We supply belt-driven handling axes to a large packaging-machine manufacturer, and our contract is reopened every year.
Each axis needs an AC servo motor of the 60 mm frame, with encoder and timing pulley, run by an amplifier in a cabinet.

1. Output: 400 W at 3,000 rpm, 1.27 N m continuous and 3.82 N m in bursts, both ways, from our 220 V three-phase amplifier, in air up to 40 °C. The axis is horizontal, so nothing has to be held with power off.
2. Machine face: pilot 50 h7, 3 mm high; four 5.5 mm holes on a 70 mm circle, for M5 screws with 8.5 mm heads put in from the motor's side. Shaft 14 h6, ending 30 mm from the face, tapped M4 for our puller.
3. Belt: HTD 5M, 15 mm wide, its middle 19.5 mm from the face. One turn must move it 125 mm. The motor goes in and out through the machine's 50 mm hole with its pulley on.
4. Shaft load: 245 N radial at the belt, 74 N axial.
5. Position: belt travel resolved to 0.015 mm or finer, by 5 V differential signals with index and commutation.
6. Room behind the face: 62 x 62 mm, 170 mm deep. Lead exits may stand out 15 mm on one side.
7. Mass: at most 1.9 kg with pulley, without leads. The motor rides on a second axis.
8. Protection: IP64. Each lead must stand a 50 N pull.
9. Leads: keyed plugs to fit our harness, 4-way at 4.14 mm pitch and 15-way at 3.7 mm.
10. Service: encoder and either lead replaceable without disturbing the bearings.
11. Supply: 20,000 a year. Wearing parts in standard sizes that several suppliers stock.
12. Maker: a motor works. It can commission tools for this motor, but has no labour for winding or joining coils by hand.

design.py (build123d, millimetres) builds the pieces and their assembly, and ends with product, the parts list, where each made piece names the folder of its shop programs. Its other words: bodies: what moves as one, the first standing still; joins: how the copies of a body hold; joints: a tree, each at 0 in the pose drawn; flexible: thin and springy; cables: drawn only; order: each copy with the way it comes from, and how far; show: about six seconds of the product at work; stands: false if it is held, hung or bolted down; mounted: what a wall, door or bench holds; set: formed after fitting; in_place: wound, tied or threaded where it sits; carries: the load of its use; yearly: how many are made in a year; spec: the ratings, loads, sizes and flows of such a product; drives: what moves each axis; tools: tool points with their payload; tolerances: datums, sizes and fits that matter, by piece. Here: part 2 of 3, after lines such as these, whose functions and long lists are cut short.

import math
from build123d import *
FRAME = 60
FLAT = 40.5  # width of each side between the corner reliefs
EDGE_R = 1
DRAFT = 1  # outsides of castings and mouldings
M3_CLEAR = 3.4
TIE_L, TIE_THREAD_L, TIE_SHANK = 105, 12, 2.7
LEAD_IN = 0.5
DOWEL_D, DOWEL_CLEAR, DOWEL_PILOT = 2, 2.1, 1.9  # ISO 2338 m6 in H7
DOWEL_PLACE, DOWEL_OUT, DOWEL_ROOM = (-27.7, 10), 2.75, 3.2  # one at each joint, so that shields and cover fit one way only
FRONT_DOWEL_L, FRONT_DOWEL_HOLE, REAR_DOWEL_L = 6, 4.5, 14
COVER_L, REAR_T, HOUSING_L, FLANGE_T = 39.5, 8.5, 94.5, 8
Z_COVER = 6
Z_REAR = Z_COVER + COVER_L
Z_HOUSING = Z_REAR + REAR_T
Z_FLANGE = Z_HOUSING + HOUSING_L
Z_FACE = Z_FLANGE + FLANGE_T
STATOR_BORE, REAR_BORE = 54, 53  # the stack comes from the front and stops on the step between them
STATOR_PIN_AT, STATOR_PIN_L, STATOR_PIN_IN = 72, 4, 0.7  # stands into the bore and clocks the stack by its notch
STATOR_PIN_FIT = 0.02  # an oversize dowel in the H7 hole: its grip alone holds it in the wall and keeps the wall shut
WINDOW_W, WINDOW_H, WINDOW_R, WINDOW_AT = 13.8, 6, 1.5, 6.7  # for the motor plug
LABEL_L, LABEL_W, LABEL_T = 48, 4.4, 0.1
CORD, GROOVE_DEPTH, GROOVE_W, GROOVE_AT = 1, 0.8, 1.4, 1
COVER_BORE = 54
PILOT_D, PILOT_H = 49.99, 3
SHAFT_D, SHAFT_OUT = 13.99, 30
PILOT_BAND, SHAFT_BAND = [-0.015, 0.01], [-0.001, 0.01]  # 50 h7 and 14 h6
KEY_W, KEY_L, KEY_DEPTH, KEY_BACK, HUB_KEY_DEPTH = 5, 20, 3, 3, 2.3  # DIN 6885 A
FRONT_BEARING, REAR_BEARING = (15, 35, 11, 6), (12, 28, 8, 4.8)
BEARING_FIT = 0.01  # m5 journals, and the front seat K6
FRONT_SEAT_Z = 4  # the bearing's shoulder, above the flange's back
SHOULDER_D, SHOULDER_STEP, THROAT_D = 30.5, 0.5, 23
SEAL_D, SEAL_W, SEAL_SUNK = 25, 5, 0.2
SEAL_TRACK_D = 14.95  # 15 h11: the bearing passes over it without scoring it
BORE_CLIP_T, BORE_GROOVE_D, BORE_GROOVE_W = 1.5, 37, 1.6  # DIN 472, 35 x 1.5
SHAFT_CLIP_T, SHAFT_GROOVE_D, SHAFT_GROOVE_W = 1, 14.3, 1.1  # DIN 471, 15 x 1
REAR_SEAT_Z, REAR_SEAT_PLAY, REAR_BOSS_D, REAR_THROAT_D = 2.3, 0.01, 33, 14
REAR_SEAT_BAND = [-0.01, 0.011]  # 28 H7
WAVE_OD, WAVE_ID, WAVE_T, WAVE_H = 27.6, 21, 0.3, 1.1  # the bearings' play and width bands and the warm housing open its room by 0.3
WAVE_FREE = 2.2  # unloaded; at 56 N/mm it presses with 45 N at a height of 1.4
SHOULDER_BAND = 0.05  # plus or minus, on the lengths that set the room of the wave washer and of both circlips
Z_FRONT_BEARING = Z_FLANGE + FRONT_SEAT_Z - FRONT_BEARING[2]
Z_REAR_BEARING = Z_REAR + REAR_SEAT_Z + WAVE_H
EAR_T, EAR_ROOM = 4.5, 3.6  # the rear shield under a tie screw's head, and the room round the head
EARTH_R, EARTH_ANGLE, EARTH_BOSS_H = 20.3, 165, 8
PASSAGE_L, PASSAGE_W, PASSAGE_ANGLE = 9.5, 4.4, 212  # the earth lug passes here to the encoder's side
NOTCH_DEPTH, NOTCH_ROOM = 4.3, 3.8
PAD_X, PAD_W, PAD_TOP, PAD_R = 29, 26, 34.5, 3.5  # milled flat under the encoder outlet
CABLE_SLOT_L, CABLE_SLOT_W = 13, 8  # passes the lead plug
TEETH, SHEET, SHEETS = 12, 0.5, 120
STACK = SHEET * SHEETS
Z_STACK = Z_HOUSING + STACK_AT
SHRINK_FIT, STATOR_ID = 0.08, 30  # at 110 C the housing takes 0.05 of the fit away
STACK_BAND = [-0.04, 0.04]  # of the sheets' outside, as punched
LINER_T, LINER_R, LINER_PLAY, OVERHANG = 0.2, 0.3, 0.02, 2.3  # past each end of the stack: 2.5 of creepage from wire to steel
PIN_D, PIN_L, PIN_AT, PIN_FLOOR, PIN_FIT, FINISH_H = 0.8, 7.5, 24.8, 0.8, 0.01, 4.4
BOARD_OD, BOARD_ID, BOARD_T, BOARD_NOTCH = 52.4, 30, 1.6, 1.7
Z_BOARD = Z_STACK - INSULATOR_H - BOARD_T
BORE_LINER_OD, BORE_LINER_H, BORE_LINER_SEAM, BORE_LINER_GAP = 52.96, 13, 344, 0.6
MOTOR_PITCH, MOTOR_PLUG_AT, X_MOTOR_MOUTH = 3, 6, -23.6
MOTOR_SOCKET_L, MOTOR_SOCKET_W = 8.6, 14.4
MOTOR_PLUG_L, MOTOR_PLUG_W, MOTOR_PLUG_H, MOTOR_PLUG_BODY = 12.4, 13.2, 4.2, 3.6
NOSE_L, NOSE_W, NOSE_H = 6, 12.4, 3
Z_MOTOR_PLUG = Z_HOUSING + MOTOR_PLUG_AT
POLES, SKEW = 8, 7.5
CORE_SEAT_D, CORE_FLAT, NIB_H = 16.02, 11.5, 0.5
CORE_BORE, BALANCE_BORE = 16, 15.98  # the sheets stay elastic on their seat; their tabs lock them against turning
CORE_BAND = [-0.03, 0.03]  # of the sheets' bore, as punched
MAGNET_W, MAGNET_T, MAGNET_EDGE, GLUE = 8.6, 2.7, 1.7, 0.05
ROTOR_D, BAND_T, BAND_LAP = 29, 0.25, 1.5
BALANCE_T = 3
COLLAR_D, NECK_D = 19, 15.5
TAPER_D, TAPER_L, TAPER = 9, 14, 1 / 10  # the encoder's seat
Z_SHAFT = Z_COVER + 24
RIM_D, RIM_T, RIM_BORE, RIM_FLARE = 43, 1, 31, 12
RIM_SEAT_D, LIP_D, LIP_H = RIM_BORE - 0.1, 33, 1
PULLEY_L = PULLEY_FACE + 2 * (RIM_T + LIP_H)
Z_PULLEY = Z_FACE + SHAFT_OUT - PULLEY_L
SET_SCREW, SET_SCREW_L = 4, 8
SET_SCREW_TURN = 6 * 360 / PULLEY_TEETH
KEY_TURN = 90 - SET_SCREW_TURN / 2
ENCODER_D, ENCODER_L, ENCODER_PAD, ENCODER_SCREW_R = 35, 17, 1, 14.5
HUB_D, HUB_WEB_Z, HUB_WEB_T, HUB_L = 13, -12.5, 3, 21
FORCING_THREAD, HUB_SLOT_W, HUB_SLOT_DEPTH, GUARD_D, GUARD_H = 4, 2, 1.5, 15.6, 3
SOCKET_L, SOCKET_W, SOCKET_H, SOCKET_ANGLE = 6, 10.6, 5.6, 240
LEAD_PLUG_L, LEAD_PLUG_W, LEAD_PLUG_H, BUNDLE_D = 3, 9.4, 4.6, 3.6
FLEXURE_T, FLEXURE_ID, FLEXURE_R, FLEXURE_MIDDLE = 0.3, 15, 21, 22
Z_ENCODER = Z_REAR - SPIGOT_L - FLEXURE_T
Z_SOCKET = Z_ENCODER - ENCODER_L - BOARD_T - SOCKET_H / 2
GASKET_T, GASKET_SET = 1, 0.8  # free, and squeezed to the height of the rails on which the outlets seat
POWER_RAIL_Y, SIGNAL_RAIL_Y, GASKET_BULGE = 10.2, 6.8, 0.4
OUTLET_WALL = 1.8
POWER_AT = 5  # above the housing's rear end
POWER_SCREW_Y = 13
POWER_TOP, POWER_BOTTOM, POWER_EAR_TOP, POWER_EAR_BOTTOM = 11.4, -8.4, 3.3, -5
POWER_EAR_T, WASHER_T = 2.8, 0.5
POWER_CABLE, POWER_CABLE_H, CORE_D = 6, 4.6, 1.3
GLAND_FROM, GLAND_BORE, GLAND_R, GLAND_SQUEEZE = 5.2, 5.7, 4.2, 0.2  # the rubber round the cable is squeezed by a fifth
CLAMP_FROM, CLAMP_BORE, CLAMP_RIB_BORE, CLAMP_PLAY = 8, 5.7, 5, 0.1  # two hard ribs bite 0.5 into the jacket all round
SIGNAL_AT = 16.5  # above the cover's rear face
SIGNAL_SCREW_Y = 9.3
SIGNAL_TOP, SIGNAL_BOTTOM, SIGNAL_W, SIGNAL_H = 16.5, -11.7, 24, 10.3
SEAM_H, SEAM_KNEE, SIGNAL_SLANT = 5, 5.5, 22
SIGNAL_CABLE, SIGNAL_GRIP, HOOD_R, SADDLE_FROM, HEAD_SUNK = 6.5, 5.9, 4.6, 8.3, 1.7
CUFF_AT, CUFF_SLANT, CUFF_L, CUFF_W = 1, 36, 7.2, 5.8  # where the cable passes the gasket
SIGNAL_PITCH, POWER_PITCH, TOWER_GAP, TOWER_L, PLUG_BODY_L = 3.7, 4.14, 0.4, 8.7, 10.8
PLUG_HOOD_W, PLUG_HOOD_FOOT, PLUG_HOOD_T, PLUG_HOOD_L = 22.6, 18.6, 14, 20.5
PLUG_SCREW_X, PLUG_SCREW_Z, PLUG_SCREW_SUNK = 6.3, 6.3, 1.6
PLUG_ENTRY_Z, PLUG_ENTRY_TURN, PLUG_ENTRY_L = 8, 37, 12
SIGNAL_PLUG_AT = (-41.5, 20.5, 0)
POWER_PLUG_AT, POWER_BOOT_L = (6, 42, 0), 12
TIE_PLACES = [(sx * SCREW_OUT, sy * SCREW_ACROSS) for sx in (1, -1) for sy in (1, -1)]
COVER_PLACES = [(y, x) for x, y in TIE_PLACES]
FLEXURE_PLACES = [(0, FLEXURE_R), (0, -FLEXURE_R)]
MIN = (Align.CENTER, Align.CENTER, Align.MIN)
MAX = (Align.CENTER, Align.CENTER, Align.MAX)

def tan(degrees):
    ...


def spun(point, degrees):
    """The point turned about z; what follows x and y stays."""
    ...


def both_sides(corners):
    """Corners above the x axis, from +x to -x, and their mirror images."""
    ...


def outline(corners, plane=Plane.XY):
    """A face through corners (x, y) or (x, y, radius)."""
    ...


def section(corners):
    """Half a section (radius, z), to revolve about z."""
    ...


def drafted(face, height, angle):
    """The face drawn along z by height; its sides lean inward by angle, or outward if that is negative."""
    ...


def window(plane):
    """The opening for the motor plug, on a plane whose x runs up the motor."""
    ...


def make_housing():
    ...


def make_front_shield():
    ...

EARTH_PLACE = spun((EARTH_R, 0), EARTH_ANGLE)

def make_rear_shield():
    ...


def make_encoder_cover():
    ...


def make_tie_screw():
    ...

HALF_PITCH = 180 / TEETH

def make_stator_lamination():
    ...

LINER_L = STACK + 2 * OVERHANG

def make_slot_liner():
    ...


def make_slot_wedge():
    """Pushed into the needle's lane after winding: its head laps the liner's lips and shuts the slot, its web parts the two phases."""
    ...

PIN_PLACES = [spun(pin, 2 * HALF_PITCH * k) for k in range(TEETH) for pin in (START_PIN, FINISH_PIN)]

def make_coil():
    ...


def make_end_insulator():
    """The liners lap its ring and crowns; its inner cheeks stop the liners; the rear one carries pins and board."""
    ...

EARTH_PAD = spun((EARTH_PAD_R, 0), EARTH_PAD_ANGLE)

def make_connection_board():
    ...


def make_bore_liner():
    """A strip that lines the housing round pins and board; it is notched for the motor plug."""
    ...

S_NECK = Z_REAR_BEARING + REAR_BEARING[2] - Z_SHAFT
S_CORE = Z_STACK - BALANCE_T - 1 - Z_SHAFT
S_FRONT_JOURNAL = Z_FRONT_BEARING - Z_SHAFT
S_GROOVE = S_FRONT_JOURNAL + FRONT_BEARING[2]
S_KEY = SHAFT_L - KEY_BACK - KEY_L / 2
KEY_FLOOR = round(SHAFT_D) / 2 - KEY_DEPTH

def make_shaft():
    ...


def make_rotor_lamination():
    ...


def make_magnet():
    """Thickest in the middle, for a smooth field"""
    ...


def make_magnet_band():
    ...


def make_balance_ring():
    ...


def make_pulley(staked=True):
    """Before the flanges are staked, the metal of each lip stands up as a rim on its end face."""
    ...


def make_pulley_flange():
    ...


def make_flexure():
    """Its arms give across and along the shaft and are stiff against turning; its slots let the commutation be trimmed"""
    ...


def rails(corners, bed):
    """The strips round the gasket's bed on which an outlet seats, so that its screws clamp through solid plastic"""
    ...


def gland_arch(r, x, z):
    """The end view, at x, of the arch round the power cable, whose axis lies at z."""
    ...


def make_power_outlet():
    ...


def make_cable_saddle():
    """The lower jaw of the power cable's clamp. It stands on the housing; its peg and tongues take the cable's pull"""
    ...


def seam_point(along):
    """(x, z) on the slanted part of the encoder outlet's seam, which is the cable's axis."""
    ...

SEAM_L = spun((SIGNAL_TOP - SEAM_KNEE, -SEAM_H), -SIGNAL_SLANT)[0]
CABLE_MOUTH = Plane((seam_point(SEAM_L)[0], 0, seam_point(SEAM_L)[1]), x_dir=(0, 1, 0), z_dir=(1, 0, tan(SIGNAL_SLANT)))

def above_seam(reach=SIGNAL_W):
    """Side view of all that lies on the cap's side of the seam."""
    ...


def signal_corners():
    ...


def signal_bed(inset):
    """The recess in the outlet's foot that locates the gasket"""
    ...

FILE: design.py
def signal_block():
    """Outlet and cap as one, before they are split and hollowed."""
    with BuildPart() as block:
        extrude(outline(both_sides([(SIGNAL_TOP + 2, SIGNAL_W / 2), (SIGNAL_BOTTOM, SIGNAL_W / 2, 1)])), SIGNAL_H, taper=DRAFT)
        with BuildSketch(CABLE_MOUTH.offset(1)):
            Circle(HOOD_R)
        extrude(amount=-SEAM_L - 1)
        split(bisect_by=CABLE_MOUTH, keep=Keep.BOTTOM)
        chamfer([e for e in block.faces().sort_by(Axis(CABLE_MOUTH.origin, CABLE_MOUTH.z_dir))[-1].edges() if abs(e.center().Y) > SIGNAL_SCREW_Y], LEAD_IN)
    return block.part


def signal_room(far, clear):
    """Corners of the room inside, round the screws' pillars, up to x = far"""
    side, pillar = SIGNAL_W / 2 - OUTLET_WALL, SIGNAL_SCREW_Y - clear
    return [(far, side, 0.8), (clear, side, 0.8), (clear, pillar, clear - 0.7), (-clear, pillar, clear - 0.7), (-clear, side, 0.8), (SIGNAL_BOTTOM + OUTLET_WALL, side, 0.8)]


def make_encoder_outlet():
    far, saddle = seam_point(SEAM_L)[0] - OUTLET_WALL - 0.2, SIGNAL_GRIP / 2 + OUTLET_WALL
    room = both_sides([(SADDLE_FROM, saddle, 0.8), (far, saddle, 0.8), *signal_room(far, 3.2)])
    with BuildPart() as outlet:
        add(signal_block())
        extrude(above_seam(), SIGNAL_W, both=True, mode=Mode.SUBTRACT)
        add(drafted(outline(room, Plane.XY.offset(OUTLET_WALL)), SIGNAL_H, -DRAFT), mode=Mode.SUBTRACT)
        with BuildSketch(CABLE_MOUTH):
            Circle(SIGNAL_GRIP / 2)  # a tenth under the cable, which it clamps
        extrude(amount=1.5 - SEAM_L, mode=Mode.SUBTRACT)
        with BuildSketch():
            with Locations((0.5, 0)):
                RectangleRounded(CABLE_SLOT_L + 1, CABLE_SLOT_W, 2)
        extrude(amount=OUTLET_WALL, mode=Mode.SUBTRACT)
        add(rails(signal_corners(), signal_bed(0)))
        with Locations((0, SIGNAL_SCREW_Y), (0, -SIGNAL_SCREW_Y)):
            Hole(M3_CLEAR / 2)
    return outlet.part


def cap_room():
    with BuildPart() as room:
        add(drafted(outline(both_sides(signal_room(SADDLE_FROM - 1, 4.4)), Plane.XY.offset(SEAM_H - 1)), SIGNAL_H - SEAM_H - OUTLET_WALL + 1, DRAFT))
        with BuildSketch(CABLE_MOUTH):
            Circle(SIGNAL_GRIP / 2)
        extrude(amount=-SEAM_L - 1)
    return room.part


def make_outlet_cap():
    with BuildPart() as cap:
        add(signal_block())
        extrude(above_seam(), SIGNAL_W, both=True, mode=Mode.INTERSECT)
        add(cap_room(), mode=Mode.SUBTRACT)
        for side in (1, -1):
            with BuildSketch(Plane.XY.offset(SIGNAL_H - HEAD_SUNK), mode=Mode.PRIVATE) as sink:
                with Locations((0, side * (SIGNAL_SCREW_Y + 2))):
                    SlotCenterToCenter(4, 5.9, rotation=90)
            add(drafted(sink.sketch, HEAD_SUNK, -3), mode=Mode.SUBTRACT)
        with Locations((0, SIGNAL_SCREW_Y), (0, -SIGNAL_SCREW_Y)):
            Hole(M3_CLEAR / 2)
    return cap.part


GLAND_START = Plane((GLAND_FROM, 0, GASKET_SET + POWER_CABLE_H), z_dir=(1, 0, 0))


def make_power_gasket():
    """Its gland seals on the cable's jacket, behind the clamp"""
    side, end = POWER_RAIL_Y - GASKET_BULGE, CLAMP_FROM - CLAMP_PLAY
    with BuildPart() as gasket:
        extrude(outline(both_sides([(end, side, 0.6), (POWER_BOTTOM, side, 0.6)])), GASKET_T)
        extrude(gland_arch(GLAND_R + GLAND_SQUEEZE, GLAND_FROM, GLAND_START.origin.Z), end - GLAND_FROM)
        with BuildSketch(GLAND_START):
            Circle(GLAND_BORE / 2)
        extrude(amount=end - GLAND_FROM, mode=Mode.SUBTRACT)
        extrude(window(Plane((WINDOW_AT - POWER_AT, 0, 0))), GASKET_T, mode=Mode.SUBTRACT)
    return gasket.part


SIGNAL_GASKET = signal_bed(GASKET_BULGE)
SIGNAL_WINDOW = both_sides([(CUFF_AT + side * CUFF_L / 2, CUFF_W / 2, 2.8) for side in (1, -1)])


def make_encoder_gasket():
    """Its oval hole stretches by a third over the lead plug, and seals on the slanting cable"""
    with BuildPart() as gasket:
        extrude(outline(SIGNAL_GASKET), GASKET_T)
        extrude(outline(SIGNAL_WINDOW), GASKET_T, mode=Mode.SUBTRACT)
    return gasket.part


# ---------------------------------------------------------------- bought parts


def make_screw(d, length, head_d, head_h, drive):
    """drive: the width of a hexagon socket, or None for a cross recess."""
    dome = head_h * (0.1 if head_h >= d else 0.55)
    with BuildPart() as screw:
        revolve(section([(0, -length), (0.38 * d, -length), (d / 2, 0.12 * d - length), (d / 2, 0), (head_d / 2, 0), (head_d / 2, head_h, dome), (0, head_h)]), Axis.Z)
        with BuildSketch(Plane.XY.offset(head_h)):
            if drive:
                RegularPolygon(drive / 2, 6, major_radius=False)
            else:
                Rectangle(head_d / 2, d / 4)
                Rectangle(d / 4, head_d / 2)
        extrude(amount=-0.55 * head_h, mode=Mode.SUBTRACT)
    return screw.part


def make_washer_screw(length, washer_d):
    """An M3 pan head screw with its captive washer, which bears on z = 0."""
    with BuildPart() as screw:
        add(Pos(0, 0, WASHER_T) * make_screw(3, length, 5.6, 2.4, None))
        Cylinder(washer_d / 2, WASHER_T, align=MIN)
    return screw.part


def make_set_screw():
    with BuildPart() as screw:
        Cylinder(SET_SCREW / 2, SET_SCREW_L, align=MAX)
        chamfer(screw.edges().sort_by(Axis.Z)[0], 0.45)
        with BuildSketch():
            RegularPolygon(1, 6, major_radius=False)
        extrude(amount=-3, mode=Mode.SUBTRACT)
    return screw.part


def make_pin(d, length):
    with BuildPart() as pin:
        Cylinder(d / 2, length, align=MIN)
        chamfer(pin.edges().filter_by(GeomType.CIRCLE), 0.2)
    return pin.part


def make_key():
    with BuildPart() as key:
        with BuildSketch():
            SlotOverall(KEY_L, KEY_W)
        extrude(amount=KEY_W)
        chamfer(key.edges().group_by(Axis.Z)[0] + key.edges().group_by(Axis.Z)[-1], 0.3)
    return key.part


def make_inner_ring(bore, outside, width, ball):
    with BuildPart() as ring:
        Cylinder((bore + outside) / 4 - 0.3 * ball, width, align=MIN)
        Hole(bore / 2)
        chamfer(ring.edges().filter_by(GeomType.CIRCLE).group_by(SortBy.RADIUS)[0], 0.3)
        with Locations((0, 0, width / 2)):
            with PolarLocations((bore + outside) / 4, 8, start_angle=20):
                Sphere(ball / 2)
    return ring.part


def make_outer_ring(bore, outside, width, ball):
    """With its raceway and both shields."""
    pitch = (bore + outside) / 4
    lip, land = pitch - 0.3 * ball + 0.15, pitch + 0.3 * ball
    half = [(land, 0.7), (lip, 0.7), (lip, 0.4), (land + 0.5, 0.4), (land + 0.5, 0), (outside / 2 - 0.3, 0), (outside / 2, 0.3)]
    with BuildPart() as ring:
        revolve(section(half + [(r, width - z) for r, z in reversed(half)]), Axis.Z)
        with Locations((0, 0, width / 2)):
            Torus(pitch, ball / 2 + 0.02, mode=Mode.SUBTRACT)
    return ring.part


def make_bore_circlip(lug=5.4, back=3.4, eye=2.5, gap=6.8):
    outer = BORE_GROOVE_D / 2
    reach, across = outer - lug + eye, gap / 2 + eye
    turn = math.asin(across / reach)
    with BuildPart() as ring:
        with BuildSketch() as flat:
            Circle(outer + back)
            with Locations((0, -0.2 * back)):
                Circle(outer - 0.8 * back, mode=Mode.SUBTRACT)
            with Locations(Rot(0, 0, math.degrees(turn))):
                with Locations((-gap / 4, -outer)):
                    Rectangle(2 * eye + gap / 2, 2 * lug)
            mirror(about=Plane.YZ)
            Circle(outer, mode=Mode.INTERSECT)
            Rectangle(gap, 2 * outer, align=(Align.CENTER, Align.MAX), mode=Mode.SUBTRACT)
            fillet(flat.vertices(), 0.2 * back)
            with Locations(*[(side * across, -reach * math.cos(turn)) for side in (-1, 1)]):
                Circle(eye / 2, mode=Mode.SUBTRACT)
        extrude(amount=BORE_CLIP_T)
    return ring.part


def make_shaft_circlip(lug=3.6, back=2.2, eye=1.7, wide=3.4, gap=3.3):
    inner, across = SHAFT_GROOVE_D / 2, (gap + wide) / 2
    with BuildPart() as ring:
        with BuildSketch() as flat:
            with Locations((0, 0.2 * back)):
                Circle(inner + 0.8 * back)
            with Locations((-across, -0.6 * inner), (across, -0.6 * inner)):
                Rectangle(wide, inner + lug, align=(Align.CENTER, Align.MAX))
            Circle(inner + lug, mode=Mode.INTERSECT)
            Circle(inner, mode=Mode.SUBTRACT)
            Rectangle(gap, inner + 2 * lug, align=(Align.CENTER, Align.MAX), mode=Mode.SUBTRACT)
            fillet(flat.vertices(), 0.15 * back)
            down = math.sqrt((inner + lug - eye) ** 2 - across**2)
            with Locations((-across, -down), (across, -down)):
                Circle(eye / 2, mode=Mode.SUBTRACT)
        extrude(amount=SHAFT_CLIP_T)
    return ring.part


def make_wave_washer():
    def crest(radius):
        wave = (WAVE_H - WAVE_T) / 2
        return Edge.make_spline([(*spun((radius, 0), a), wave + wave * math.cos(math.radians(3 * a))) for a in range(0, 360, 10)], periodic=True)

    with BuildPart() as washer:
        extrude(Face.make_surface_from_curves(crest(WAVE_ID / 2), crest(WAVE_OD / 2)), amount=WAVE_T, dir=(0, 0, 1))
    return washer.part


def make_shaft_seal():
    """The air side lies on z = 0; the lip and its garter spring face the bearing."""
    r, h, w = FRONT_BEARING[0] / 2, (SEAL_D - FRONT_BEARING[0]) / 2, SEAL_W
    case = [(0.93, 0), (1, 0.1), (1, 0.9), (0.93, 1), (0.76, 1), (0.72, 0.95), (0.72, 0.28)]
    lip = [(0.3, 0.28), (0.25, 0.42), (0.3, 0.56), (0.41, 0.6), (0.41, 0.72), (0.3, 0.76), (0.36, 0.88), (0.23, 0.95), (-0.012, 0.72), (0.205, 0.28), (0.22, 0)]
    with BuildPart() as seal:
        revolve(section([(r + a * h, b * w) for a, b in case] + [(r + a * w, b * w) for a, b in lip]), Axis.Z)
    return seal.part


def make_o_ring(bore):
    with BuildPart() as ring:
        Torus((bore - GROOVE_DEPTH) / 2, CORD / 2)
    return ring.part


LUG_T, LUG_BARREL, LUG_L = 0.75, 3.3, 9


def make_earth_lug():
    with BuildPart() as lug:
        with BuildSketch():
            Circle(5.7 / 2)
            Rectangle(5, 2.8, align=(Align.MIN, Align.CENTER))
            Circle(3.2 / 2, mode=Mode.SUBTRACT)
        extrude(amount=LUG_T)
        with BuildSketch(Plane.YZ.offset(LUG_L)):
            with Locations((0, LUG_BARREL / 2)):
                Circle(LUG_BARREL / 2)
                Circle(LUG_BARREL / 2 - LUG_T, mode=Mode.SUBTRACT)
        extrude(amount=-4.8)
    return lug.part


def make_encoder_body():
    with BuildPart() as body:
        revolve(section([(HUB_D / 2 + 0.05, -ENCODER_PAD), (ENCODER_D / 2, -ENCODER_PAD, 0.5), (ENCODER_D / 2, -ENCODER_L), (ENCODER_D / 2 - 1.5, -ENCODER_L), (ENCODER_D / 2 - 1.5, -9), (HUB_D / 2 + 0.05, -9)]), Axis.Z)
        with PolarLocations(ENCODER_SCREW_R, 2):
            Cylinder(2.4, ENCODER_PAD, align=MAX)
            Cylinder(2.5 / 2, 6, align=MAX, mode=Mode.SUBTRACT)
    return body.part


def make_encoder_hub():
    """A tubular key in its slot turns it to the commutation angle and holds it while the M3 is tightened; an M4 in its web forces it off the taper."""
    top = Z_SHAFT + TAPER_L - 0.5 - Z_ENCODER
    seat = [(TAPER_D / 2 - (Z_SHAFT + TAPER_L - Z_ENCODER - z) * TAPER / 2, z) for z in (HUB_WEB_Z, top)]
    web = HUB_WEB_Z - HUB_WEB_T
    with BuildPart() as hub:
        revolve(section([*seat, (HUB_D / 2, top), (HUB_D / 2, top - HUB_L), (3.2, top - HUB_L), (3.2, web), (FORCING_THREAD / 2, web), (FORCING_THREAD / 2, HUB_WEB_Z)]), Axis.Z)
        with Locations((0, 0, top - HUB_L)):
            Box(HUB_D + 1, HUB_SLOT_W, HUB_SLOT_DEPTH, align=MIN, mode=Mode.SUBTRACT)
    return hub.part


def make_code_disc():
    with BuildPart() as disc:
        Cylinder(ENCODER_D / 2 - 2.5, 0.8, align=MIN)
        Hole(HUB_D / 2)
    return disc.part


def plug_nose(length, wide, high, play=0):
    """The part of a plug that enters its socket, along +x, with a polarising rib off its middle."""
    with BuildPart() as nose:
        Box(length, wide + play, high + play, align=(Align.MIN, Align.CENTER, Align.CENTER))
        with Locations((0, wide / 4, high / 2)):
            Box(length, 1 + play, 1 + play, align=(Align.MIN, Align.CENTER, Align.CENTER))
    return nose.part


SOCKET_MOUTH = Rot(0, 0, SOCKET_ANGLE) * Pos((GUARD_D + SOCKET_W) / 2 - 0.1, SOCKET_L / 2) * Rot(0, 0, -90)  # it faces along the board's rim
LEAD_NOSE = (SOCKET_L - 1, LEAD_PLUG_W, LEAD_PLUG_H - 1.4)


def make_encoder_board():
    """With the optical sensor on top; below, line drivers, a keyed socket, and a guard that keeps the cores off the hub."""
    with BuildPart() as board:
        Cylinder(ENCODER_D / 2, BOARD_T, align=MAX)
        Cylinder(GUARD_D / 2, BOARD_T + GUARD_H, align=MAX)
        Hole(HUB_D / 2 + 0.5)
        with Locations((11.5, 0)):
            Box(5, 7, 2, align=MIN)
        with Locations(*[Pos(0, 0, -BOARD_T) * Rot(0, 0, a) * Pos(11.5, 0) for a in (65, 145)]):
            Box(3.9, 9.9, 1.6, align=MAX)
        with Locations((12, 0, -BOARD_T)):
            with GridLocations(3.5, 2.4, 2, 3):
                Box(2, 1.25, 0.9, align=MAX)
        with Locations(Pos(0, 0, -BOARD_T - SOCKET_H / 2) * SOCKET_MOUTH):
            Box(SOCKET_L, SOCKET_W, SOCKET_H, align=(Align.MIN, Align.CENTER, Align.CENTER))
            add(plug_nose(*LEAD_NOSE, play=0.1), mode=Mode.SUBTRACT)
    return board.part


def make_lead_plug():
    with BuildPart() as plug:
        Box(LEAD_PLUG_L, LEAD_PLUG_W, LEAD_PLUG_H, align=(Align.MAX, Align.CENTER, Align.CENTER))
        add(plug_nose(*LEAD_NOSE))
    return plug.part


def make_motor_socket():
    """Soldered to the rear of the connection board, with its mouth toward the housing's window"""
    top, bottom = Z_BOARD - Z_MOTOR_PLUG, -MOTOR_PLUG_H / 2
    with BuildPart() as socket:
        with Locations((0, 0, bottom)):
            Box(MOTOR_SOCKET_L, MOTOR_SOCKET_W, top - bottom, align=(Align.MIN, Align.CENTER, Align.MIN))
        add(plug_nose(NOSE_L, NOSE_W, NOSE_H, play=0.1), mode=Mode.SUBTRACT)
    return socket.part


def make_motor_plug():
    """The cores enter between two cheeks, which stand out of the housing as a grip"""
    with BuildPart() as plug:
        with BuildSketch(Plane.YZ):
            RectangleRounded(MOTOR_PLUG_W, MOTOR_PLUG_H, 0.8)
        extrude(amount=-MOTOR_PLUG_L)
        with Locations((-MOTOR_PLUG_BODY, 0, 0)):
            Box(MOTOR_PLUG_L, MOTOR_PLUG_W - 2, MOTOR_PLUG_H, align=(Align.MAX, Align.CENTER, Align.CENTER), mode=Mode.SUBTRACT)
        add(plug_nose(NOSE_L, NOSE_W, NOSE_H))
    return plug.part


def plug_housing(columns, rows, pitch):
    """A block on z = 0 with a tower over each contact; the first tower is bevelled as a key."""
    wide, deep = columns * pitch + 0.7, rows * pitch + 0.7
    with BuildPart() as plug:
        Box(wide, deep, PLUG_BODY_L, align=MIN)
        with BuildSketch(Plane.XY.offset(PLUG_BODY_L)) as towers:
            with GridLocations(pitch, pitch, columns, rows):
                Rectangle(pitch - TOWER_GAP, pitch - TOWER_GAP)
            chamfer(towers.vertices().group_by(Axis.Y)[-1].sort_by(Axis.X)[0], 0.7)
            with GridLocations(pitch, pitch, columns, rows):
                Circle(1.1, mode=Mode.SUBTRACT)
        extrude(amount=TOWER_L)
        latch = [(0, 1), (2.4, 1), (2.4, PLUG_BODY_L + 5), (1.6, PLUG_BODY_L + 6.5), (0.5, PLUG_BODY_L + 4.5), (1.4, PLUG_BODY_L + 4.5), (1.4, 3), (0, 3)]
        extrude(outline([(deep / 2 + y, z) for y, z in latch], Plane.YZ), 2, both=True)
    return plug.part


def make_encoder_plug():
    return plug_housing(5, 3, SIGNAL_PITCH)


def make_plug_hood():
    half = [(PLUG_HOOD_FOOT / 2, 0, 0.8), (PLUG_HOOD_FOOT / 2, 8.5, 10), (PLUG_HOOD_W / 2, PLUG_HOOD_L - 3, 5), (PLUG_HOOD_W / 2, PLUG_HOOD_L, 0.5)]
    front = Plane.XZ.offset(PLUG_HOOD_T / 2)
    with BuildPart() as hood:
        extrude(outline(half + [(-x, z, r) for x, z, r in reversed(half)], Plane.XZ), PLUG_HOOD_T / 2, both=True)
        with BuildSketch(Plane((0, 2, PLUG_ENTRY_Z), z_dir=spun((0, 1, 0), -PLUG_ENTRY_TURN))):
            Circle(SIGNAL_CABLE / 2 + 1)  # the cable's entry, at the back
        extrude(amount=PLUG_ENTRY_L)
        for d, depth in ((4.4, PLUG_SCREW_SUNK), (1.7, PLUG_HOOD_T - 1.5)):
            with BuildSketch(front):
                with Locations((PLUG_SCREW_X, PLUG_SCREW_Z), (-PLUG_SCREW_X, PLUG_SCREW_Z)):
                    Circle(d / 2)
            extrude(amount=-depth, mode=Mode.SUBTRACT)
        with BuildSketch(front):
            with Locations((0, PLUG_HOOD_L)):
                Rectangle(PLUG_HOOD_FOOT, 2.4)
        extrude(amount=-0.6, mode=Mode.SUBTRACT)
    return hood.part


def make_power_plug():
    """Four ways, with a boot round the cable"""
    with BuildPart() as plug:
        add(plug_housing(2, 2, POWER_PITCH))
        Cone(POWER_CABLE / 2 + 0.5, POWER_CABLE / 2 + 1, POWER_BOOT_L, align=MAX)
    return plug.part


def make_label():
    with BuildPart() as label:
        Box(LABEL_T, LABEL_W, LABEL_L, align=(Align.MAX, Align.MIN, Align.MIN))
    return label.part


# ---------------------------------------------------------------- places

POWER_SEAT = Plane((-FRAME / 2, 0, Z_HOUSING + POWER_AT), x_dir=(0, 0, 1), z_dir=(-1, 0, 0)).location
SIGNAL_SEAT = Plane((-PAD_X, 0, Z_COVER + SIGNAL_AT), x_dir=(0, 0, 1), z_dir=(-1, 0, 0)).location
ON_GASKET = Pos(0, 0, GASKET_SET)
FLIP = Rot(0, 180, 0)
ROTOR = Rot(0, 0, KEY_TURN)
SHEET_ROWS = [2 * k // SHEETS for k in range(SHEETS)]
MAGNET_PLACES = [(row, KEY_TURN + 360 * k / POLES + SKEW * (0.5 - row)) for row in (0, 1) for k in range(POLES)]  # north and south in turn
LUG_TURN = EARTH_ANGLE + 102
LUG_PLACE = Pos(*EARTH_PLACE, Z_REAR) * Rot(0, 0, LUG_TURN) * Rot(180, 0, 0)
LEAD_PLUG_PLACE = Pos(0, 0, Z_SOCKET) * SOCKET_MOUTH
OUT_OF_SOCKET = spun((0, 1, 0), SOCKET_ANGLE)
Z_GROOVE = GROOVE_AT + GROOVE_W / 2
POWER_PLUG_L = PLUG_BODY_L + TOWER_L


def copies(name, count):
    return [f"{name}-{k + 1}" for k in range(count)]


def one_by_one(name, way, travel):
    return [{"put": [sheet], "from": way, "travel": travel} for sheet in copies(name, SHEETS)]


def thread(d, start, end, male=False):
    return {"male": male, "d": d, "pitch": {2.5: 0.45, 3: 0.5, 4: 0.7}[d], "from": start, "to": end}


def cable(d, finish, *stations):
    return {"d": d, "finish": finish, "through": [["stator", list(point), list(way)] for point, way in stations]}


X_POWER = -FRAME / 2 - GASKET_SET - POWER_CABLE_H
Z_JACKET = Z_HOUSING + POWER_AT + GLAND_FROM - 0.6
X_MOUTH, Z_MOUTH = -PAD_X - GASKET_SET - seam_point(SEAM_L)[1], Z_COVER + SIGNAL_AT + seam_point(SEAM_L)[0]
OUT_OF_MOUTH = (-tan(SIGNAL_SLANT), 0, 1)
INTO_COVER = (1, 0, -tan(CUFF_SLANT))
IN_GASKET = Vector(-PAD_X - GASKET_SET / 2, 0, Z_COVER + SIGNAL_AT + CUFF_AT)
JACKET_END = IN_GASKET + Vector(INTO_COVER) * 3
INTO_HOOD = spun((0, -1, 0), -PLUG_ENTRY_TURN)
HOOD_ENTRY = (SIGNAL_PLUG_AT[0] - PLUG_ENTRY_L * INTO_HOOD[0], SIGNAL_PLUG_AT[1] + 2 - PLUG_ENTRY_L * INTO_HOOD[1], PLUG_ENTRY_Z)


def round_axis(r, angle, z, rise=0):
    """A station of a lead that runs clockwise round the shaft."""
    return spun((r, 0, z), angle), spun((0, -1, rise), angle)


def core(finish, way):
    """A core of the power cable, from its place in the jacket to its way of the motor plug, counted from the middle"""
    side = math.copysign(1, way)
    if abs(way) > 1:
        start, bow = (X_POWER + 1, side, Z_JACKET), ((X_POWER + 3.2, 2.6 * side, Z_MOTOR_PLUG - 0.2), (1, 0.6 * side, -0.4))
    else:
        start, bow = (X_POWER - 1, side, Z_JACKET), ((X_POWER + 2, side, Z_MOTOR_PLUG - 0.5), (1, 0, -0.3))
    return cable(CORE_D, finish, (start, (0, 0, -1)), bow, ((X_MOTOR_MOUTH - MOTOR_PLUG_BODY, way * MOTOR_PITCH, Z_MOTOR_PLUG), (1, 0, 0)))


MOTOR_WAYS = {"U": -1.5, "PE": -0.5, "V": 0.5, "W": 1.5}
EARTH_GREEN = "#9bb82a plastic"
CABLES = [
    cable(POWER_CABLE, "black rubber",
          ((X_POWER, 0, Z_JACKET), (0, 0, 1)), ((-42.5, 0, 81.5), (-0.75, 0, 0.65)), ((-67, 1, 99.5), (-0.8, 0.1, 0.6)),
          ((-88, 12, 130), (0.1, 0.4, 0.9)), ((-79, 21, 148.5), (0.7, 0.35, 0.6)), ((-55, 29, 157.5), (1, 0.25, 0)), ((-33, 35, 150), (0.85, 0.2, -0.45)),
          ((2, 41, 100), (0.25, 0, -1)), ((*POWER_PLUG_AT[:2], POWER_PLUG_L + POWER_BOOT_L), (0, 0, -1))),
    cable(SIGNAL_CABLE, "black rubber",
          (JACKET_END, -Vector(INTO_COVER)), (IN_GASKET, -Vector(INTO_COVER)), ((X_MOUTH, 0, Z_MOUTH), OUT_OF_MOUTH),
          ((-46, 0, 46.5), (-0.75, 0, 0.65)), ((-65, 0, 60), (-0.8, 0, 0.6)), ((-89, 0, 81), (-0.7, 0.2, 0.7)), ((-99, 10, 93), (-0.3, 0.8, 0.5)), ((-96.5, 27, 101), (0.55, 0.8, 0.25)),
          ((-83, 37, 101), (0.95, 0.3, -0.2)), ((-66, 39, 90), (0.7, 0, -0.7)), ((-47, 40, 64), (0.55, 0.15, -0.8)), ((-26.5, 48.5, 32), (0.25, 0.05, -0.95)), ((-26.5, 43.5, 14), (-0.35, -0.6, -0.75)), (HOOD_ENTRY, INTO_HOOD)),
    # The encoder cable's cores, stripped and sleeved: a service loop of 90 that lets the cover come off and lie aside
    cable(BUNDLE_D, "grey plastic",
          (JACKET_END, INTO_COVER), ((-14, 5.5, 14.5), (0.65, 0.7, -0.2)), ((-4, 15.5, 13.5), (0.85, 0.5, 0)), round_axis(18, 45, 14), round_axis(18.5, 330, 17.5, 0.2),
          ((LEAD_PLUG_PLACE * Pos(-LEAD_PLUG_L, 0, 0)).position, -Vector(OUT_OF_SOCKET))),
    *[core(finish, way) for finish, way in zip(("red plastic", EARTH_GREEN, "white plastic", "blue plastic"), MOTOR_WAYS.values())],
    # The earth tail hangs straight from the board, so that the rear shield's passage slips over it
    cable(CORE_D, EARTH_GREEN,
          ((*EARTH_PAD, Z_BOARD), (0, 0, -1)), (spun((EARTH_R, 0, Z_REAR + 5.5), PASSAGE_ANGLE + 5), (-0.15, 0.1, -1)),
          ((LUG_PLACE * Pos(LUG_L, 0, LUG_BARREL / 2)).position, spun((-1, 0, 0), LUG_TURN))),
]

if __name__ == "__main__":
    stator_sheet, rotor_sheet, liner, insulator, coil = make_stator_lamination(), make_rotor_lamination(), make_slot_liner(), make_end_insulator(), make_coil()
    wedge, terminal_pin = make_slot_wedge(), make_pin(PIN_D, PIN_L)
    magnet, balance_ring, pulley_flange, set_screw = make_magnet(), make_balance_ring(), make_pulley_flange(), make_set_screw()
    tie_screw, cover_screw, short_screw = make_tie_screw(), make_screw(3, 40, 5.6, 2.4, None), make_washer_screw(6, 6)
    outlet_screw, cap_screw = make_washer_screw(8, 7), make_screw(3, 14, 5.7, 1.65, 2)
    encoder_screw, plug_screw = make_screw(2.5, 5, 5, 2.1, None), make_screw(2.2, 9.5, 4.2, 1.8, None)
    assembly = Compound(children=[
        Pos(0, 0, Z_HOUSING) * make_housing(),  # Housing-1
        Pos(0, 0, Z_FLANGE) * make_front_shield(),  # Front shield-1
        Pos(0, 0, Z_REAR) * make_rear_shield(),  # Rear shield-1
        Pos(0, 0, Z_COVER) * make_encoder_cover(),  # Encoder cover-1
        Pos(*DOWEL_PLACE, Z_FLANGE - DOWEL_OUT) * make_pin(DOWEL_D, FRONT_DOWEL_L),  # Front dowel-1
        Pos(*DOWEL_PLACE, Z_REAR - DOWEL_OUT) * make_pin(DOWEL_D, REAR_DOWEL_L),  # Rear dowel-1
        Pos(STATOR_PIN_IN - STATOR_BORE / 2, 0, Z_HOUSING + STATOR_PIN_AT) * Rot(0, -90, 0) * make_pin(DOWEL_D + STATOR_PIN_FIT, STATOR_PIN_L),  # Stator pin-1
        *[Pos(x, y, Z_HOUSING - EAR_T) * FLIP * tie_screw for x, y in TIE_PLACES],  # Tie screw
        *[Pos(x, y, Z_COVER + NOTCH_DEPTH) * FLIP * cover_screw for x, y in COVER_PLACES],  # Cover screw
        Pos(0, 0, Z_FLANGE - Z_GROOVE) * make_o_ring(STATOR_BORE),  # Front O-ring-1
        Pos(0, 0, Z_HOUSING + Z_GROOVE) * make_o_ring(REAR_BORE),  # Rear O-ring-1
        Pos(0, 0, Z_REAR - Z_GROOVE) * make_o_ring(COVER_BORE),  # Cover O-ring-1
        *[Pos(0, 0, Z_STACK + k * SHEET) * stator_sheet for k in range(SHEETS)],  # Stator lamination
        *[Pos(0, 0, Z_STACK - OVERHANG) * Rot(0, 0, HALF_PITCH * (2 * k + 1)) * liner for k in range(TEETH)],  # Slot liner
        *[Pos(0, 0, Z_STACK - OVERHANG) * Rot(0, 0, HALF_PITCH * (2 * k + 1)) * wedge for k in range(TEETH)],  # Slot wedge
        Pos(0, 0, Z_STACK) * FLIP * insulator,  # End insulator-1
        Pos(0, 0, Z_STACK + STACK) * insulator,  # End insulator-2
        *[Pos(0, 0, Z_STACK) * Rot(0, 0, 2 * HALF_PITCH * k) * coil for k in range(TEETH)],  # Stator coil
        *[Pos(x, y, Z_STACK - PIN_FLOOR - PIN_L) * terminal_pin for x, y in PIN_PLACES],  # Terminal pin
        Pos(0, 0, Z_BOARD) * make_connection_board(),  # Connection board-1
        Pos(0, 0, Z_STACK - BORE_LINER_H) * make_bore_liner(),  # Bore liner-1

        Pos(X_MOTOR_MOUTH, 0, Z_MOTOR_PLUG) * make_motor_socket(),  # Motor socket-1
        Pos(X_MOTOR_MOUTH, 0, Z_MOTOR_PLUG) * make_motor_plug(),  # Motor plug-1
        LUG_PLACE * make_earth_lug(),  # Earth lug-1
        LUG_PLACE * Pos(0, 0, LUG_T) * short_screw,  # Earth screw-1
        Pos(0, 0, Z_SHAFT) * ROTOR * make_shaft(),  # Shaft-1
        *[Pos(0, 0, Z_STACK + (k + turned) * SHEET) * ROTOR * Rot(180 * turned, 0, 0) * rotor_sheet for k, turned in enumerate(SHEET_ROWS)],  # Rotor lamination
        *[Rot(0, 0, angle) * Pos(CORE_FLAT + GLUE, 0, Z_STACK + row * STACK / 2 + GLUE) * magnet for row, angle in MAGNET_PLACES],  # Rotor magnet
        Pos(0, 0, Z_STACK - BAND_LAP) * make_magnet_band(),  # Magnet band-1
        Pos(0, 0, Z_STACK - BALANCE_T) * balance_ring,  # Balance ring-1
        Pos(0, 0, Z_STACK + STACK) * balance_ring,  # Balance ring-2
        Pos(0, 0, Z_FRONT_BEARING) * make_inner_ring(*FRONT_BEARING),  # Front bearing inner ring-1
        Pos(0, 0, Z_FRONT_BEARING) * make_outer_ring(*FRONT_BEARING),  # Front bearing outer ring-1
        Pos(0, 0, Z_REAR_BEARING) * make_inner_ring(*REAR_BEARING),  # Rear bearing inner ring-1
        Pos(0, 0, Z_REAR_BEARING) * make_outer_ring(*REAR_BEARING),  # Rear bearing outer ring-1
        Pos(0, 0, Z_FRONT_BEARING - BORE_CLIP_T) * make_bore_circlip(),  # Bore circlip-1
        Pos(0, 0, Z_SHAFT + S_GROOVE) * make_shaft_circlip(),  # Shaft circlip-1
        Pos(0, 0, Z_REAR + REAR_SEAT_Z) * make_wave_washer(),  # Wave washer-1
        Pos(0, 0, Z_FACE + PILOT_H - SEAL_SUNK) * FLIP * make_shaft_seal(),  # Shaft seal-1
        ROTOR * Pos(KEY_FLOOR, 0, Z_SHAFT + S_KEY) * Rot(0, 90, 0) * make_key(),  # Key-1
        Pos(0, 0, Z_PULLEY) * ROTOR * make_pulley(),  # Pulley-1
        Pos(0, 0, Z_PULLEY + LIP_H + RIM_T) * FLIP * pulley_flange,  # Pulley flange-1
        Pos(0, 0, Z_PULLEY + PULLEY_L - LIP_H - RIM_T) * pulley_flange,  # Pulley flange-2
        ROTOR * Pos(KEY_FLOOR + KEY_W + SET_SCREW_L, 0, Z_PULLEY + PULLEY_L / 2) * Rot(0, 90, 0) * set_screw,  # Set screw-1
        ROTOR * Rot(0, 0, SET_SCREW_TURN) * Pos(SHAFT_D / 2 + SET_SCREW_L, 0, Z_PULLEY + PULLEY_L / 2) * Rot(0, 90, 0) * set_screw,  # Set screw-2
        Pos(0, 0, Z_ENCODER) * make_encoder_body(),  # Encoder body-1
        Pos(0, 0, Z_ENCODER - ENCODER_L) * make_encoder_board(),  # Encoder board-1
        Pos(0, 0, Z_ENCODER) * make_encoder_hub(),  # Encoder hub-1
        Pos(0, 0, Z_ENCODER - ENCODER_L + 2.5) * make_code_disc(),  # Code disc-1
        Pos(0, 0, Z_ENCODER + HUB_WEB_Z - HUB_WEB_T) * FLIP * make_screw(3, 10, 5.5, 3, 2.5),  # Hub screw-1
        Pos(0, 0, Z_ENCODER) * make_flexure(),  # Flexure-1
        *[Pos(side * ENCODER_SCREW_R, 0, Z_ENCODER + FLEXURE_T) * encoder_screw for side in (1, -1)],  # Encoder screw
        *[Pos(x, y, Z_ENCODER) * FLIP * short_screw for x, y in FLEXURE_PLACES],  # Flexure screw
        LEAD_PLUG_PLACE * make_lead_plug(),  # Lead plug-1
        POWER_SEAT * make_power_gasket(),  # Power gasket-1
        POWER_SEAT * make_cable_saddle(),  # Cable saddle-1
        POWER_SEAT * ON_GASKET * make_power_outlet(),  # Power outlet-1
        *[POWER_SEAT * ON_GASKET * Pos(0, side * POWER_SCREW_Y, POWER_EAR_T) * outlet_screw for side in (1, -1)],  # Outlet screw
        SIGNAL_SEAT * make_encoder_gasket(),  # Encoder gasket-1
        SIGNAL_SEAT * ON_GASKET * make_encoder_outlet(),  # Encoder outlet-1
        SIGNAL_SEAT * ON_GASKET * make_outlet_cap(),  # Outlet cap-1
        *[SIGNAL_SEAT * ON_GASKET * Pos(0, side * SIGNAL_SCREW_Y, SIGNAL_H - HEAD_SUNK) * cap_screw for side in (1, -1)],  # Cap screw
        Pos(SIGNAL_PLUG_AT) * make_plug_hood(),  # Plug hood-1
        Pos(SIGNAL_PLUG_AT) * Pos(0, 0, PLUG_HOOD_L) * make_encoder_plug(),  # Encoder plug-1
        *[Pos(SIGNAL_PLUG_AT) * Pos(side * PLUG_SCREW_X, PLUG_SCREW_SUNK - PLUG_HOOD_T / 2, PLUG_SCREW_Z) * Rot(90, 0, 0) * plug_screw for side in (1, -1)],  # Hood screw
        Pos(POWER_PLUG_AT) * Pos(0, 0, POWER_PLUG_L) * FLIP * make_power_plug(),  # Power plug-1
        Pos(-FLAT / 2, EDGE_R - FRAME / 2, Z_HOUSING + 0.5) * make_label(),  # Label-1
    ])

ROTOR_COPIES = [
    "Shaft-1", *copies("Rotor lamination", SHEETS), *copies("Rotor magnet", 2 * POLES), "Magnet band-1", *copies("Balance ring", 2),
    "Front bearing inner ring-1", "Rear bearing inner ring-1", "Shaft circlip-1", "Key-1", "Pulley-1", *copies("Pulley flange", 2), *copies("Set screw", 2),
    "Encoder hub-1", "Code disc-1", "Hub screw-1",
]
TERMINAL_PINS = copies("Terminal pin", 2 * TEETH)
ENCODER = "optical incremental encoder, 35 mm, 2500 lines with index and 8-pole UVW, 5 V 150 mA, rated to 120 C, line drivers, slotted taper hub with M4 forcing thread"
SIGNAL_PLUG = "15-way keyed cable plug, 3.7 mm pitch, with angled hood, 50 V 1 A"
LOCKED_SCREW = {"bought": "pan head screw M3 x 6 with captive toothed washer, DIN 6900-4", "material": "steel", "finish": "zinc steel", "grams": 0.75, "threads": [thread(3, (0, 0, 0), (0, 0, WASHER_T - 6), male=True)]}
UP, DOWN, LEFT = [0, 0, 1], [0, 0, -1], [-1, 0, 0]
ON_REAR_SEAT = [(REAR_BEARING[1] + REAR_SEAT_PLAY) / 2, 0, REAR_SEAT_Z + REAR_BEARING[2] / 3]

product = {
    "name": "AC servo motor, 60 mm frame, 400 W, with timing pulley",
    "yearly": 20000,
    "pieces": {
        "Housing": {"folder": "housing", "material": "aluminium 6063-T6", "finish": "black paint"},
        "Front shield": {"folder": "front_shield", "material": "aluminium A380", "finish": "black paint"},
        "Rear shield": {"folder": "rear_shield", "material": "aluminium A380", "finish": "black paint"},
        "Encoder cover": {"folder": "encoder_cover", "material": "aluminium A380", "finish": "black paint"},
        "Tie screw": {"folder": "tie_screw", "material": "bolt steel 23MnB4", "finish": "zinc steel", "threads": [thread(3, (0, 0, TIE_THREAD_L - TIE_L), (0, 0, -TIE_L), male=True)]},
        "Stator lamination": {"folder": "stator_lamination", "material": "electrical steel M400-50A", "finish": "steel"},
        "Slot liner": {"folder": "slot_liner", "material": "PET", "finish": "white plastic"},  # class F laminate NMN: PET film between two aramid papers, 155 C
        "Bore liner": {"folder": "bore_liner", "material": "PET", "finish": "white plastic"},  # the same laminate, self-adhesive
        "Slot wedge": {"folder": "slot_wedge", "material": "PPS-GF40", "finish": "#d8c9a0 plastic"},
        "End insulator": {"folder": "end_insulator", "material": "PPS-GF40", "finish": "#d8c9a0 plastic"},
        "Stator coil": {"folder": "stator_coil", "material": "copper", "finish": "copper", "flexible": True},  # soft 0.5 wire while it is wound, stiff once impregnated
        "Connection board": {"folder": "connection_board", "material": "FR4", "finish": "green plastic"},
        "Shaft": {"folder": "shaft", "material": "steel C45", "finish": "bright steel"},
        "Rotor lamination": {"folder": "rotor_lamination", "material": "electrical steel M400-50A", "finish": "steel"},
        "Balance ring": {"folder": "balance_ring", "material": "brass C360", "finish": "brass"},
        "Pulley": {"folder": "pulley", "material": "aluminium 6061-T6", "finish": "aluminium", "set": True},
        "Pulley flange": {"folder": "pulley_flange", "material": "steel DC01", "finish": "blackened steel"},
        "Flexure": {"folder": "flexure", "material": "stainless spring steel 301", "finish": "stainless steel"},
        "Power outlet": {"folder": "power_outlet", "material": "PA6-GF30 V0", "finish": "black plastic"},
        "Encoder outlet": {"folder": "encoder_outlet", "material": "PA6-GF30", "finish": "black plastic"},
        "Outlet cap": {"folder": "outlet_cap", "material": "PA6-GF30", "finish": "black plastic"},
        "Cable saddle": {"folder": "cable_saddle", "material": "PA6-GF30 V0", "finish": "black plastic"},
        "Power gasket": {"folder": "power_gasket", "material": "rubber NBR", "finish": "black rubber"},
        "Encoder gasket": {"folder": "encoder_gasket", "material": "rubber NBR", "finish": "black rubber"},
        "Rotor magnet": {"bought": "sintered NdFeB N45SH segment magnet 8.6 x 2.7 x 29.9, nickel plated", "material": "neodymium", "finish": "nickel", "grams": 4.6},
        "Magnet band": {"bought": "glass-fibre banding tape with epoxy, 0.25 thick", "material": "glass fibre tape", "finish": "clear", "grams": 2.6},
        "Front bearing inner ring": {"bought": "deep groove ball bearing 6202-2Z/C3, 15 x 35 x 11", "material": "bearing steel 100Cr6", "finish": "bright steel", "grams": 21},
        "Front bearing outer ring": {"bought": "deep groove ball bearing 6202-2Z/C3, 15 x 35 x 11", "material": "bearing steel 100Cr6", "finish": "bright steel", "grams": 24},
        "Rear bearing inner ring": {"bought": "deep groove ball bearing 6001-2Z/C3, 12 x 28 x 8", "material": "bearing steel 100Cr6", "finish": "bright steel", "grams": 10},
        "Rear bearing outer ring": {"bought": "deep groove ball bearing 6001-2Z/C3, 12 x 28 x 8", "material": "bearing steel 100Cr6", "finish": "bright steel", "grams": 12},
        "Bore circlip": {"bought": "bore circlip DIN 472 35 x 1.5, groove 37 x 1.6", "material": "spring steel", "finish": "blackened spring steel", "grams": 3.3},
        "Shaft circlip": {"bought": "shaft circlip DIN 471 15 x 1, groove 14.3 x 1.1", "material": "spring steel", "finish": "blackened spring steel", "grams": 0.7},
        "Wave washer": {"bought": f"wave spring washer for bearing 6001, 27.6 x 21 x 0.3, free height {WAVE_FREE}, 45 N", "material": "spring steel", "finish": "bright steel", "grams": 0.6, "flexible": True},
        "Shaft seal": {"bought": "rotary shaft seal 15 x 25 x 5, type A, nbr", "material": "rubber", "finish": "black rubber", "grams": 3.5},
        "Front O-ring": {"bought": "ORING 52x1"},
        "Rear O-ring": {"bought": "ORING 51x1"},
        "Cover O-ring": {"bought": "ORING 52x1"},
        "Front dowel": {"bought": "ISO2338 2x6"},
        "Rear dowel": {"bought": "ISO2338 2x14"},
        "Stator pin": {"bought": f"oversize dowel pin {DOWEL_D + STATOR_PIN_FIT:g} x {STATOR_PIN_L}, +0.005/0", "material": "steel", "finish": "bright steel", "grams": 0.1},
        "Terminal pin": {"bought": "solder pin 0.8 x 7.5 with knurled foot, tinned brass", "material": "brass, tinned", "finish": "tin", "grams": 0.03},
        "Motor socket": {"bought": "4-way keyed right-angle surface-mount header, 3 mm pitch, 600 V 8.5 A, 150 C", "material": "nylon", "finish": "black plastic", "grams": 0.9},
        "Motor plug": {"bought": "4-way keyed wire-to-board plug, 3 mm pitch, 600 V 8.5 A, 150 C", "material": "nylon", "finish": "black plastic", "grams": 0.9},
        "Key": {"bought": "parallel key DIN6885 A 5 x 5 x 20, steel C45", "material": "steel C45", "finish": "bright steel", "grams": 3.7},
        "Encoder body": {"bought": ENCODER, "material": "aluminium", "finish": "aluminium", "grams": 24, "threads": [thread(2.5, (x, 0, 0), (x, 0, -6)) for x in (ENCODER_SCREW_R, -ENCODER_SCREW_R)]},
        "Encoder board": {"bought": ENCODER, "material": "glass-epoxy board", "finish": "green plastic", "grams": 5},
        "Encoder hub": {"bought": ENCODER, "material": "brass", "finish": "brass", "grams": 16, "threads": [thread(FORCING_THREAD, (0, 0, HUB_WEB_Z - HUB_WEB_T), (0, 0, HUB_WEB_Z))]},
        "Code disc": {"bought": ENCODER, "material": "glass", "finish": "clear", "grams": 1.2},
        "Lead plug": {"bought": "16-way keyed wire-to-board plug, two rows at 1 mm pitch, 50 V 1 A, 125 C", "material": "nylon", "finish": "white plastic", "grams": 0.4},
        "Encoder plug": {"bought": SIGNAL_PLUG, "material": "nylon", "finish": "black plastic", "grams": 7},
        "Plug hood": {"bought": SIGNAL_PLUG, "material": "nylon", "finish": "black plastic", "grams": 5},
        "Power plug": {"bought": "4-way keyed cable plug, 4.14 mm pitch, with boot, U V W and earth, 600 V 9 A", "material": "nylon", "finish": "white plastic", "grams": 3},
        "Earth lug": {"bought": "bare crimp ring terminal M3, 0.5-1.5 mm2", "material": "copper, tinned", "finish": "tin", "grams": 0.4},
        "Label": {"bought": "self-adhesive polyester label 48 x 4.4", "material": "polyester", "finish": "#e8e4c8 plastic", "grams": 0.03},
        "Cover screw": {"bought": "pan head screw DIN 7985 M3 x 40", "material": "steel", "finish": "zinc steel", "grams": 2.2, "threads": [thread(3, (0, 0, 0), (0, 0, -40), male=True)]},
        "Earth screw": LOCKED_SCREW,
        "Flexure screw": LOCKED_SCREW,
        "Encoder screw": {"bought": "ISO7045 M2.5x5"},
        "Hub screw": {"bought": "ISO4762 M3x10"},
        "Outlet screw": {"bought": "pan head screw M3 x 8 with captive spring washer, DIN 6900-2", "material": "steel", "finish": "zinc steel", "grams": 0.9, "threads": [thread(3, (0, 0, 0), (0, 0, WASHER_T - 8), male=True)]},
        "Cap screw": {"bought": "ISO7380 M3x14"},
        "Hood screw": {"bought": "TAPPING 2.2x9.5"},
        "Set screw": {"bought": "ISO4026 M4x8"},
    },
    "bodies": {"stator": ["Housing-1"], "rotor": ROTOR_COPIES},
    "joins": [
        *[[a, b, "glue"] for name in ("Stator lamination", "Rotor lamination") for a, b in zip(copies(name, SHEETS), copies(name, SHEETS)[1:])],  # bonding varnish
        *[[sheet, "Housing-1", "press"] for sheet in copies("Stator lamination", SHEETS)],  # shrunk in, with the housing at 150 C, and bonded with retaining compound for 175 C, which is not listed as a join
        *[[sheet, "Shaft-1", "press"] for sheet in copies("Rotor lamination", SHEETS) + copies("Balance ring", 2)],  # pressed on, and bonded with the same compound
        *[[piece, liner, "glue"] for name in ("Stator coil", "Slot wedge") for piece, liner in zip(copies(name, TEETH), copies("Slot liner", TEETH))],  # the class F varnish in which the wound stator is dipped and baked
        *[[pin, other, how] for k, pin in enumerate(TERMINAL_PINS) for other, how in (("End insulator-1", "press"), (f"Stator coil-{k // 2 + 1}", "solder"), ("Connection board-1", "solder"))],
        ["Motor socket-1", "Connection board-1", "solder"], ["Bore liner-1", "Housing-1", "glue"],
        ["Stator pin-1", "Housing-1", "press"], ["Front dowel-1", "Front shield-1", "press"], ["Rear dowel-1", "Rear shield-1", "press"],
        ["End insulator-1", "Stator lamination-1", "glue"], ["End insulator-2", f"Stator lamination-{SHEETS}", "glue"],
        *[[magnet, "Magnet band-1", "glue"] for magnet in copies("Rotor magnet", 2 * POLES)],  # the same epoxy beds each magnet on the edges of 60 sheets, between the nibs, and carries its torque
        *[["Magnet band-1", ring, "glue"] for ring in copies("Balance ring", 2)],
        ["Front bearing inner ring-1", "Shaft-1", "press"], ["Rear bearing inner ring-1", "Shaft-1", "press"],
        ["Front bearing outer ring-1", "Front shield-1", "press"], ["Shaft seal-1", "Front shield-1", "press"],
        ["Bore circlip-1", "Front shield-1", "snap"], ["Shaft circlip-1", "Shaft-1", "snap"],
        *[["Pulley-1", flange, "stake"] for flange in copies("Pulley flange", 2)],
        ["Lead plug-1", "Encoder board-1", "press"], ["Motor plug-1", "Motor socket-1", "press"],  # their contacts and a friction ramp hold them in their sockets
        ["Label-1", "Housing-1", "glue"],
        # Tie, cover, cap, hub, encoder and set screws go in with threadlocker, which is not listed as a join
    ],
    "tolerances": {
        "Stator lamination": {"features": [{"at": [(STATOR_BORE + SHRINK_FIT) / 2, 0, SHEET / 2], "size": STACK_BAND}]},
        "Rotor lamination": {"features": [{"at": [-CORE_BORE / 2, 0, SHEET / 2], "size": CORE_BAND}]},
        "Housing": {"datums": [[1 - FRAME / 2, 0, 0], [STATOR_BORE / 2, 0, HOUSING_L / 2], [1 - FRAME / 2, DOWEL_D / 2, STATOR_PIN_AT]], "features": [
            {"at": [1 - FRAME / 2, 0, HOUSING_L], "place": SHOULDER_BAND},
        ]},
        "Front shield": {"datums": [[1 - FRAME / 2, 0, 0], [(FRONT_BEARING[1] - BEARING_FIT) / 2, 0, FRONT_SEAT_Z / 2], [*DOWEL_PLACE, FRONT_DOWEL_HOLE / 2]], "features": [
            {"at": [PILOT_D / 2, 0, FLANGE_T + PILOT_H / 2], "size": PILOT_BAND},
            {"at": [SHOULDER_D / 2 + 1, 0, FRONT_SEAT_Z], "place": SHOULDER_BAND},
            {"at": [(FRONT_BEARING[1] + BORE_GROOVE_D) / 4, 0, FRONT_SEAT_Z - FRONT_BEARING[2] - BORE_GROOVE_W], "place": SHOULDER_BAND},
        ]},
        "Rear shield": {"datums": [[1 - FRAME / 2, 0, REAR_T], ON_REAR_SEAT, [*DOWEL_PLACE, REAR_T / 2]], "features": [
            {"at": ON_REAR_SEAT, "size": REAR_SEAT_BAND},
            {"at": [WAVE_ID / 2, 0, REAR_SEAT_Z], "place": SHOULDER_BAND},
        ]},
        "Shaft": {"datums": [[1 - COLLAR_D / 2, 0, S_FRONT_JOURNAL], [-CORE_SEAT_D / 2, 0, S_CORE + STACK / 2]], "features": [
            {"at": [-SHAFT_D / 2, 0, S_KEY], "size": SHAFT_BAND},
            {"at": [1 - NECK_D / 2, 0, S_NECK], "place": SHOULDER_BAND},
            {"at": [(SEAL_TRACK_D + SHAFT_GROOVE_D) / 4, 0, S_GROOVE + SHAFT_GROOVE_W], "place": SHOULDER_BAND},
        ]},
    },
    "joints": [{"name": "shaft", "type": "hinge", "on": "stator", "moves": "rotor", "at": [0, 0, Z_FACE], "axis": UP}],
    "drives": [{"joint": "shaft", "by": ["Stator coil-1", "Rotor magnet-1"], "rated": 1.27, "peak": 3.82, "speed": 18000, "brake": False}],
    "tools": [{"on": "Pulley-1", "at": [0, 0, Z_PULLEY + PULLEY_L / 2], "payload_kg": 7.5}],
    # Supply, from the amplifier in its cabinet; its fuse and thermal model guard cables and coils, and its stop button removes the enable and opens the contactor:
    #   power rail: 3 x 220 V switched, 2.6 A rated, 8 A peak; 4-way plug, cable 4 x 0.5 mm2, motor plug and socket; U, V, W over the connection board to the coils' pins, earth over the board and its tail to the lug
    #   encoder rail: 5 V, 150 mA; 15-way plug, screened cable of 7 pairs; lead plug on the encoder's board; A, B, Z, U, V, W return to the amplifier's inputs
    "cables": CABLES,
    # Both leads come finished. The power lead carries its gasket, and is plugged in from outside when the motor is closed.
    # The encoder lead's plug is passed through outlet, gasket and cover before it is plugged in; the order leaves cables out
    "order": [
        *one_by_one("Stator lamination", UP, 2 * SHEET),
        {"put": copies("Slot liner", TEETH), "from": UP, "travel": LINER_L},
        {"put": ["End insulator-1"], "from": DOWN, "travel": 5},
        {"put": ["End insulator-2"], "from": UP, "travel": 5},
        {"put": TERMINAL_PINS, "from": DOWN, "travel": 10},
        {"put": copies("Stator coil", TEETH), "in_place": "wound"},
        {"put": copies("Slot wedge", TEETH), "from": UP, "travel": LINER_L + 8},
        {"group": "board", "steps": [{"put": ["Connection board-1"]}, {"put": ["Motor socket-1"], "from": DOWN, "travel": 5}]},
        {"put": ["@board"], "from": DOWN, "travel": 5},
        {"group": "hot housing", "steps": [{"put": ["Housing-1"]}, {"put": ["Stator pin-1"], "from": LEFT, "travel": 8}]},
        {"put": ["@hot housing"], "from": DOWN, "travel": 92},
        {"put": ["Bore liner-1"], "from": DOWN, "travel": 20},
        {"group": "rotor", "steps": [
            *one_by_one("Rotor lamination", UP, 2 * SHEET),
            {"group": "shaft", "steps": [{"put": ["Shaft-1"]}, {"put": ["Balance ring-2"], "from": DOWN, "travel": 105}]},
            {"put": ["@shaft"], "from": UP, "travel": 102},
            {"put": ["Balance ring-1"], "from": DOWN, "travel": 45},
            *[{"put": [magnet], "from": spun((1, 0, 0), angle), "travel": 5} for magnet, (row, angle) in zip(copies("Rotor magnet", 2 * POLES), MAGNET_PLACES)],
            {"put": ["Magnet band-1"], "in_place": "wound"},
            {"put": ["Rear bearing inner ring-1", "Rear bearing outer ring-1"], "from": DOWN, "travel": 30},
            {"group": "front end", "steps": [
                {"put": ["Front shield-1"]},
                {"put": ["Front dowel-1"], "from": DOWN, "travel": 15},
                {"put": ["Front bearing inner ring-1", "Front bearing outer ring-1"], "from": DOWN, "travel": 20},
                {"put": ["Bore circlip-1"], "from": DOWN, "travel": 10},
                {"put": ["Front O-ring-1"], "from": DOWN, "travel": 15},
            ]},
            {"put": ["@front end"], "from": UP, "travel": 55},
            {"put": ["Shaft circlip-1"], "from": UP, "travel": 40},
            {"put": ["Shaft seal-1"], "from": UP, "travel": 40},
        ]},
        {"put": ["@rotor"], "from": UP, "travel": 125},
        {"group": "rear end", "steps": [
            {"put": ["Rear shield-1"]},
            {"put": ["Rear dowel-1"], "from": UP, "travel": 18},
            {"put": ["Rear O-ring-1"], "from": UP, "travel": 10},
            {"put": ["Cover O-ring-1"], "from": DOWN, "travel": 10},
            {"put": ["Wave washer-1"], "from": UP, "travel": 15},
        ]},
        {"put": ["@rear end"], "from": DOWN, "travel": 32},
        {"put": copies("Tie screw", 4), "from": DOWN, "travel": 110},
        {"put": ["Earth lug-1"], "from": DOWN, "travel": 10},
        {"put": ["Earth screw-1"], "from": DOWN, "travel": 15},
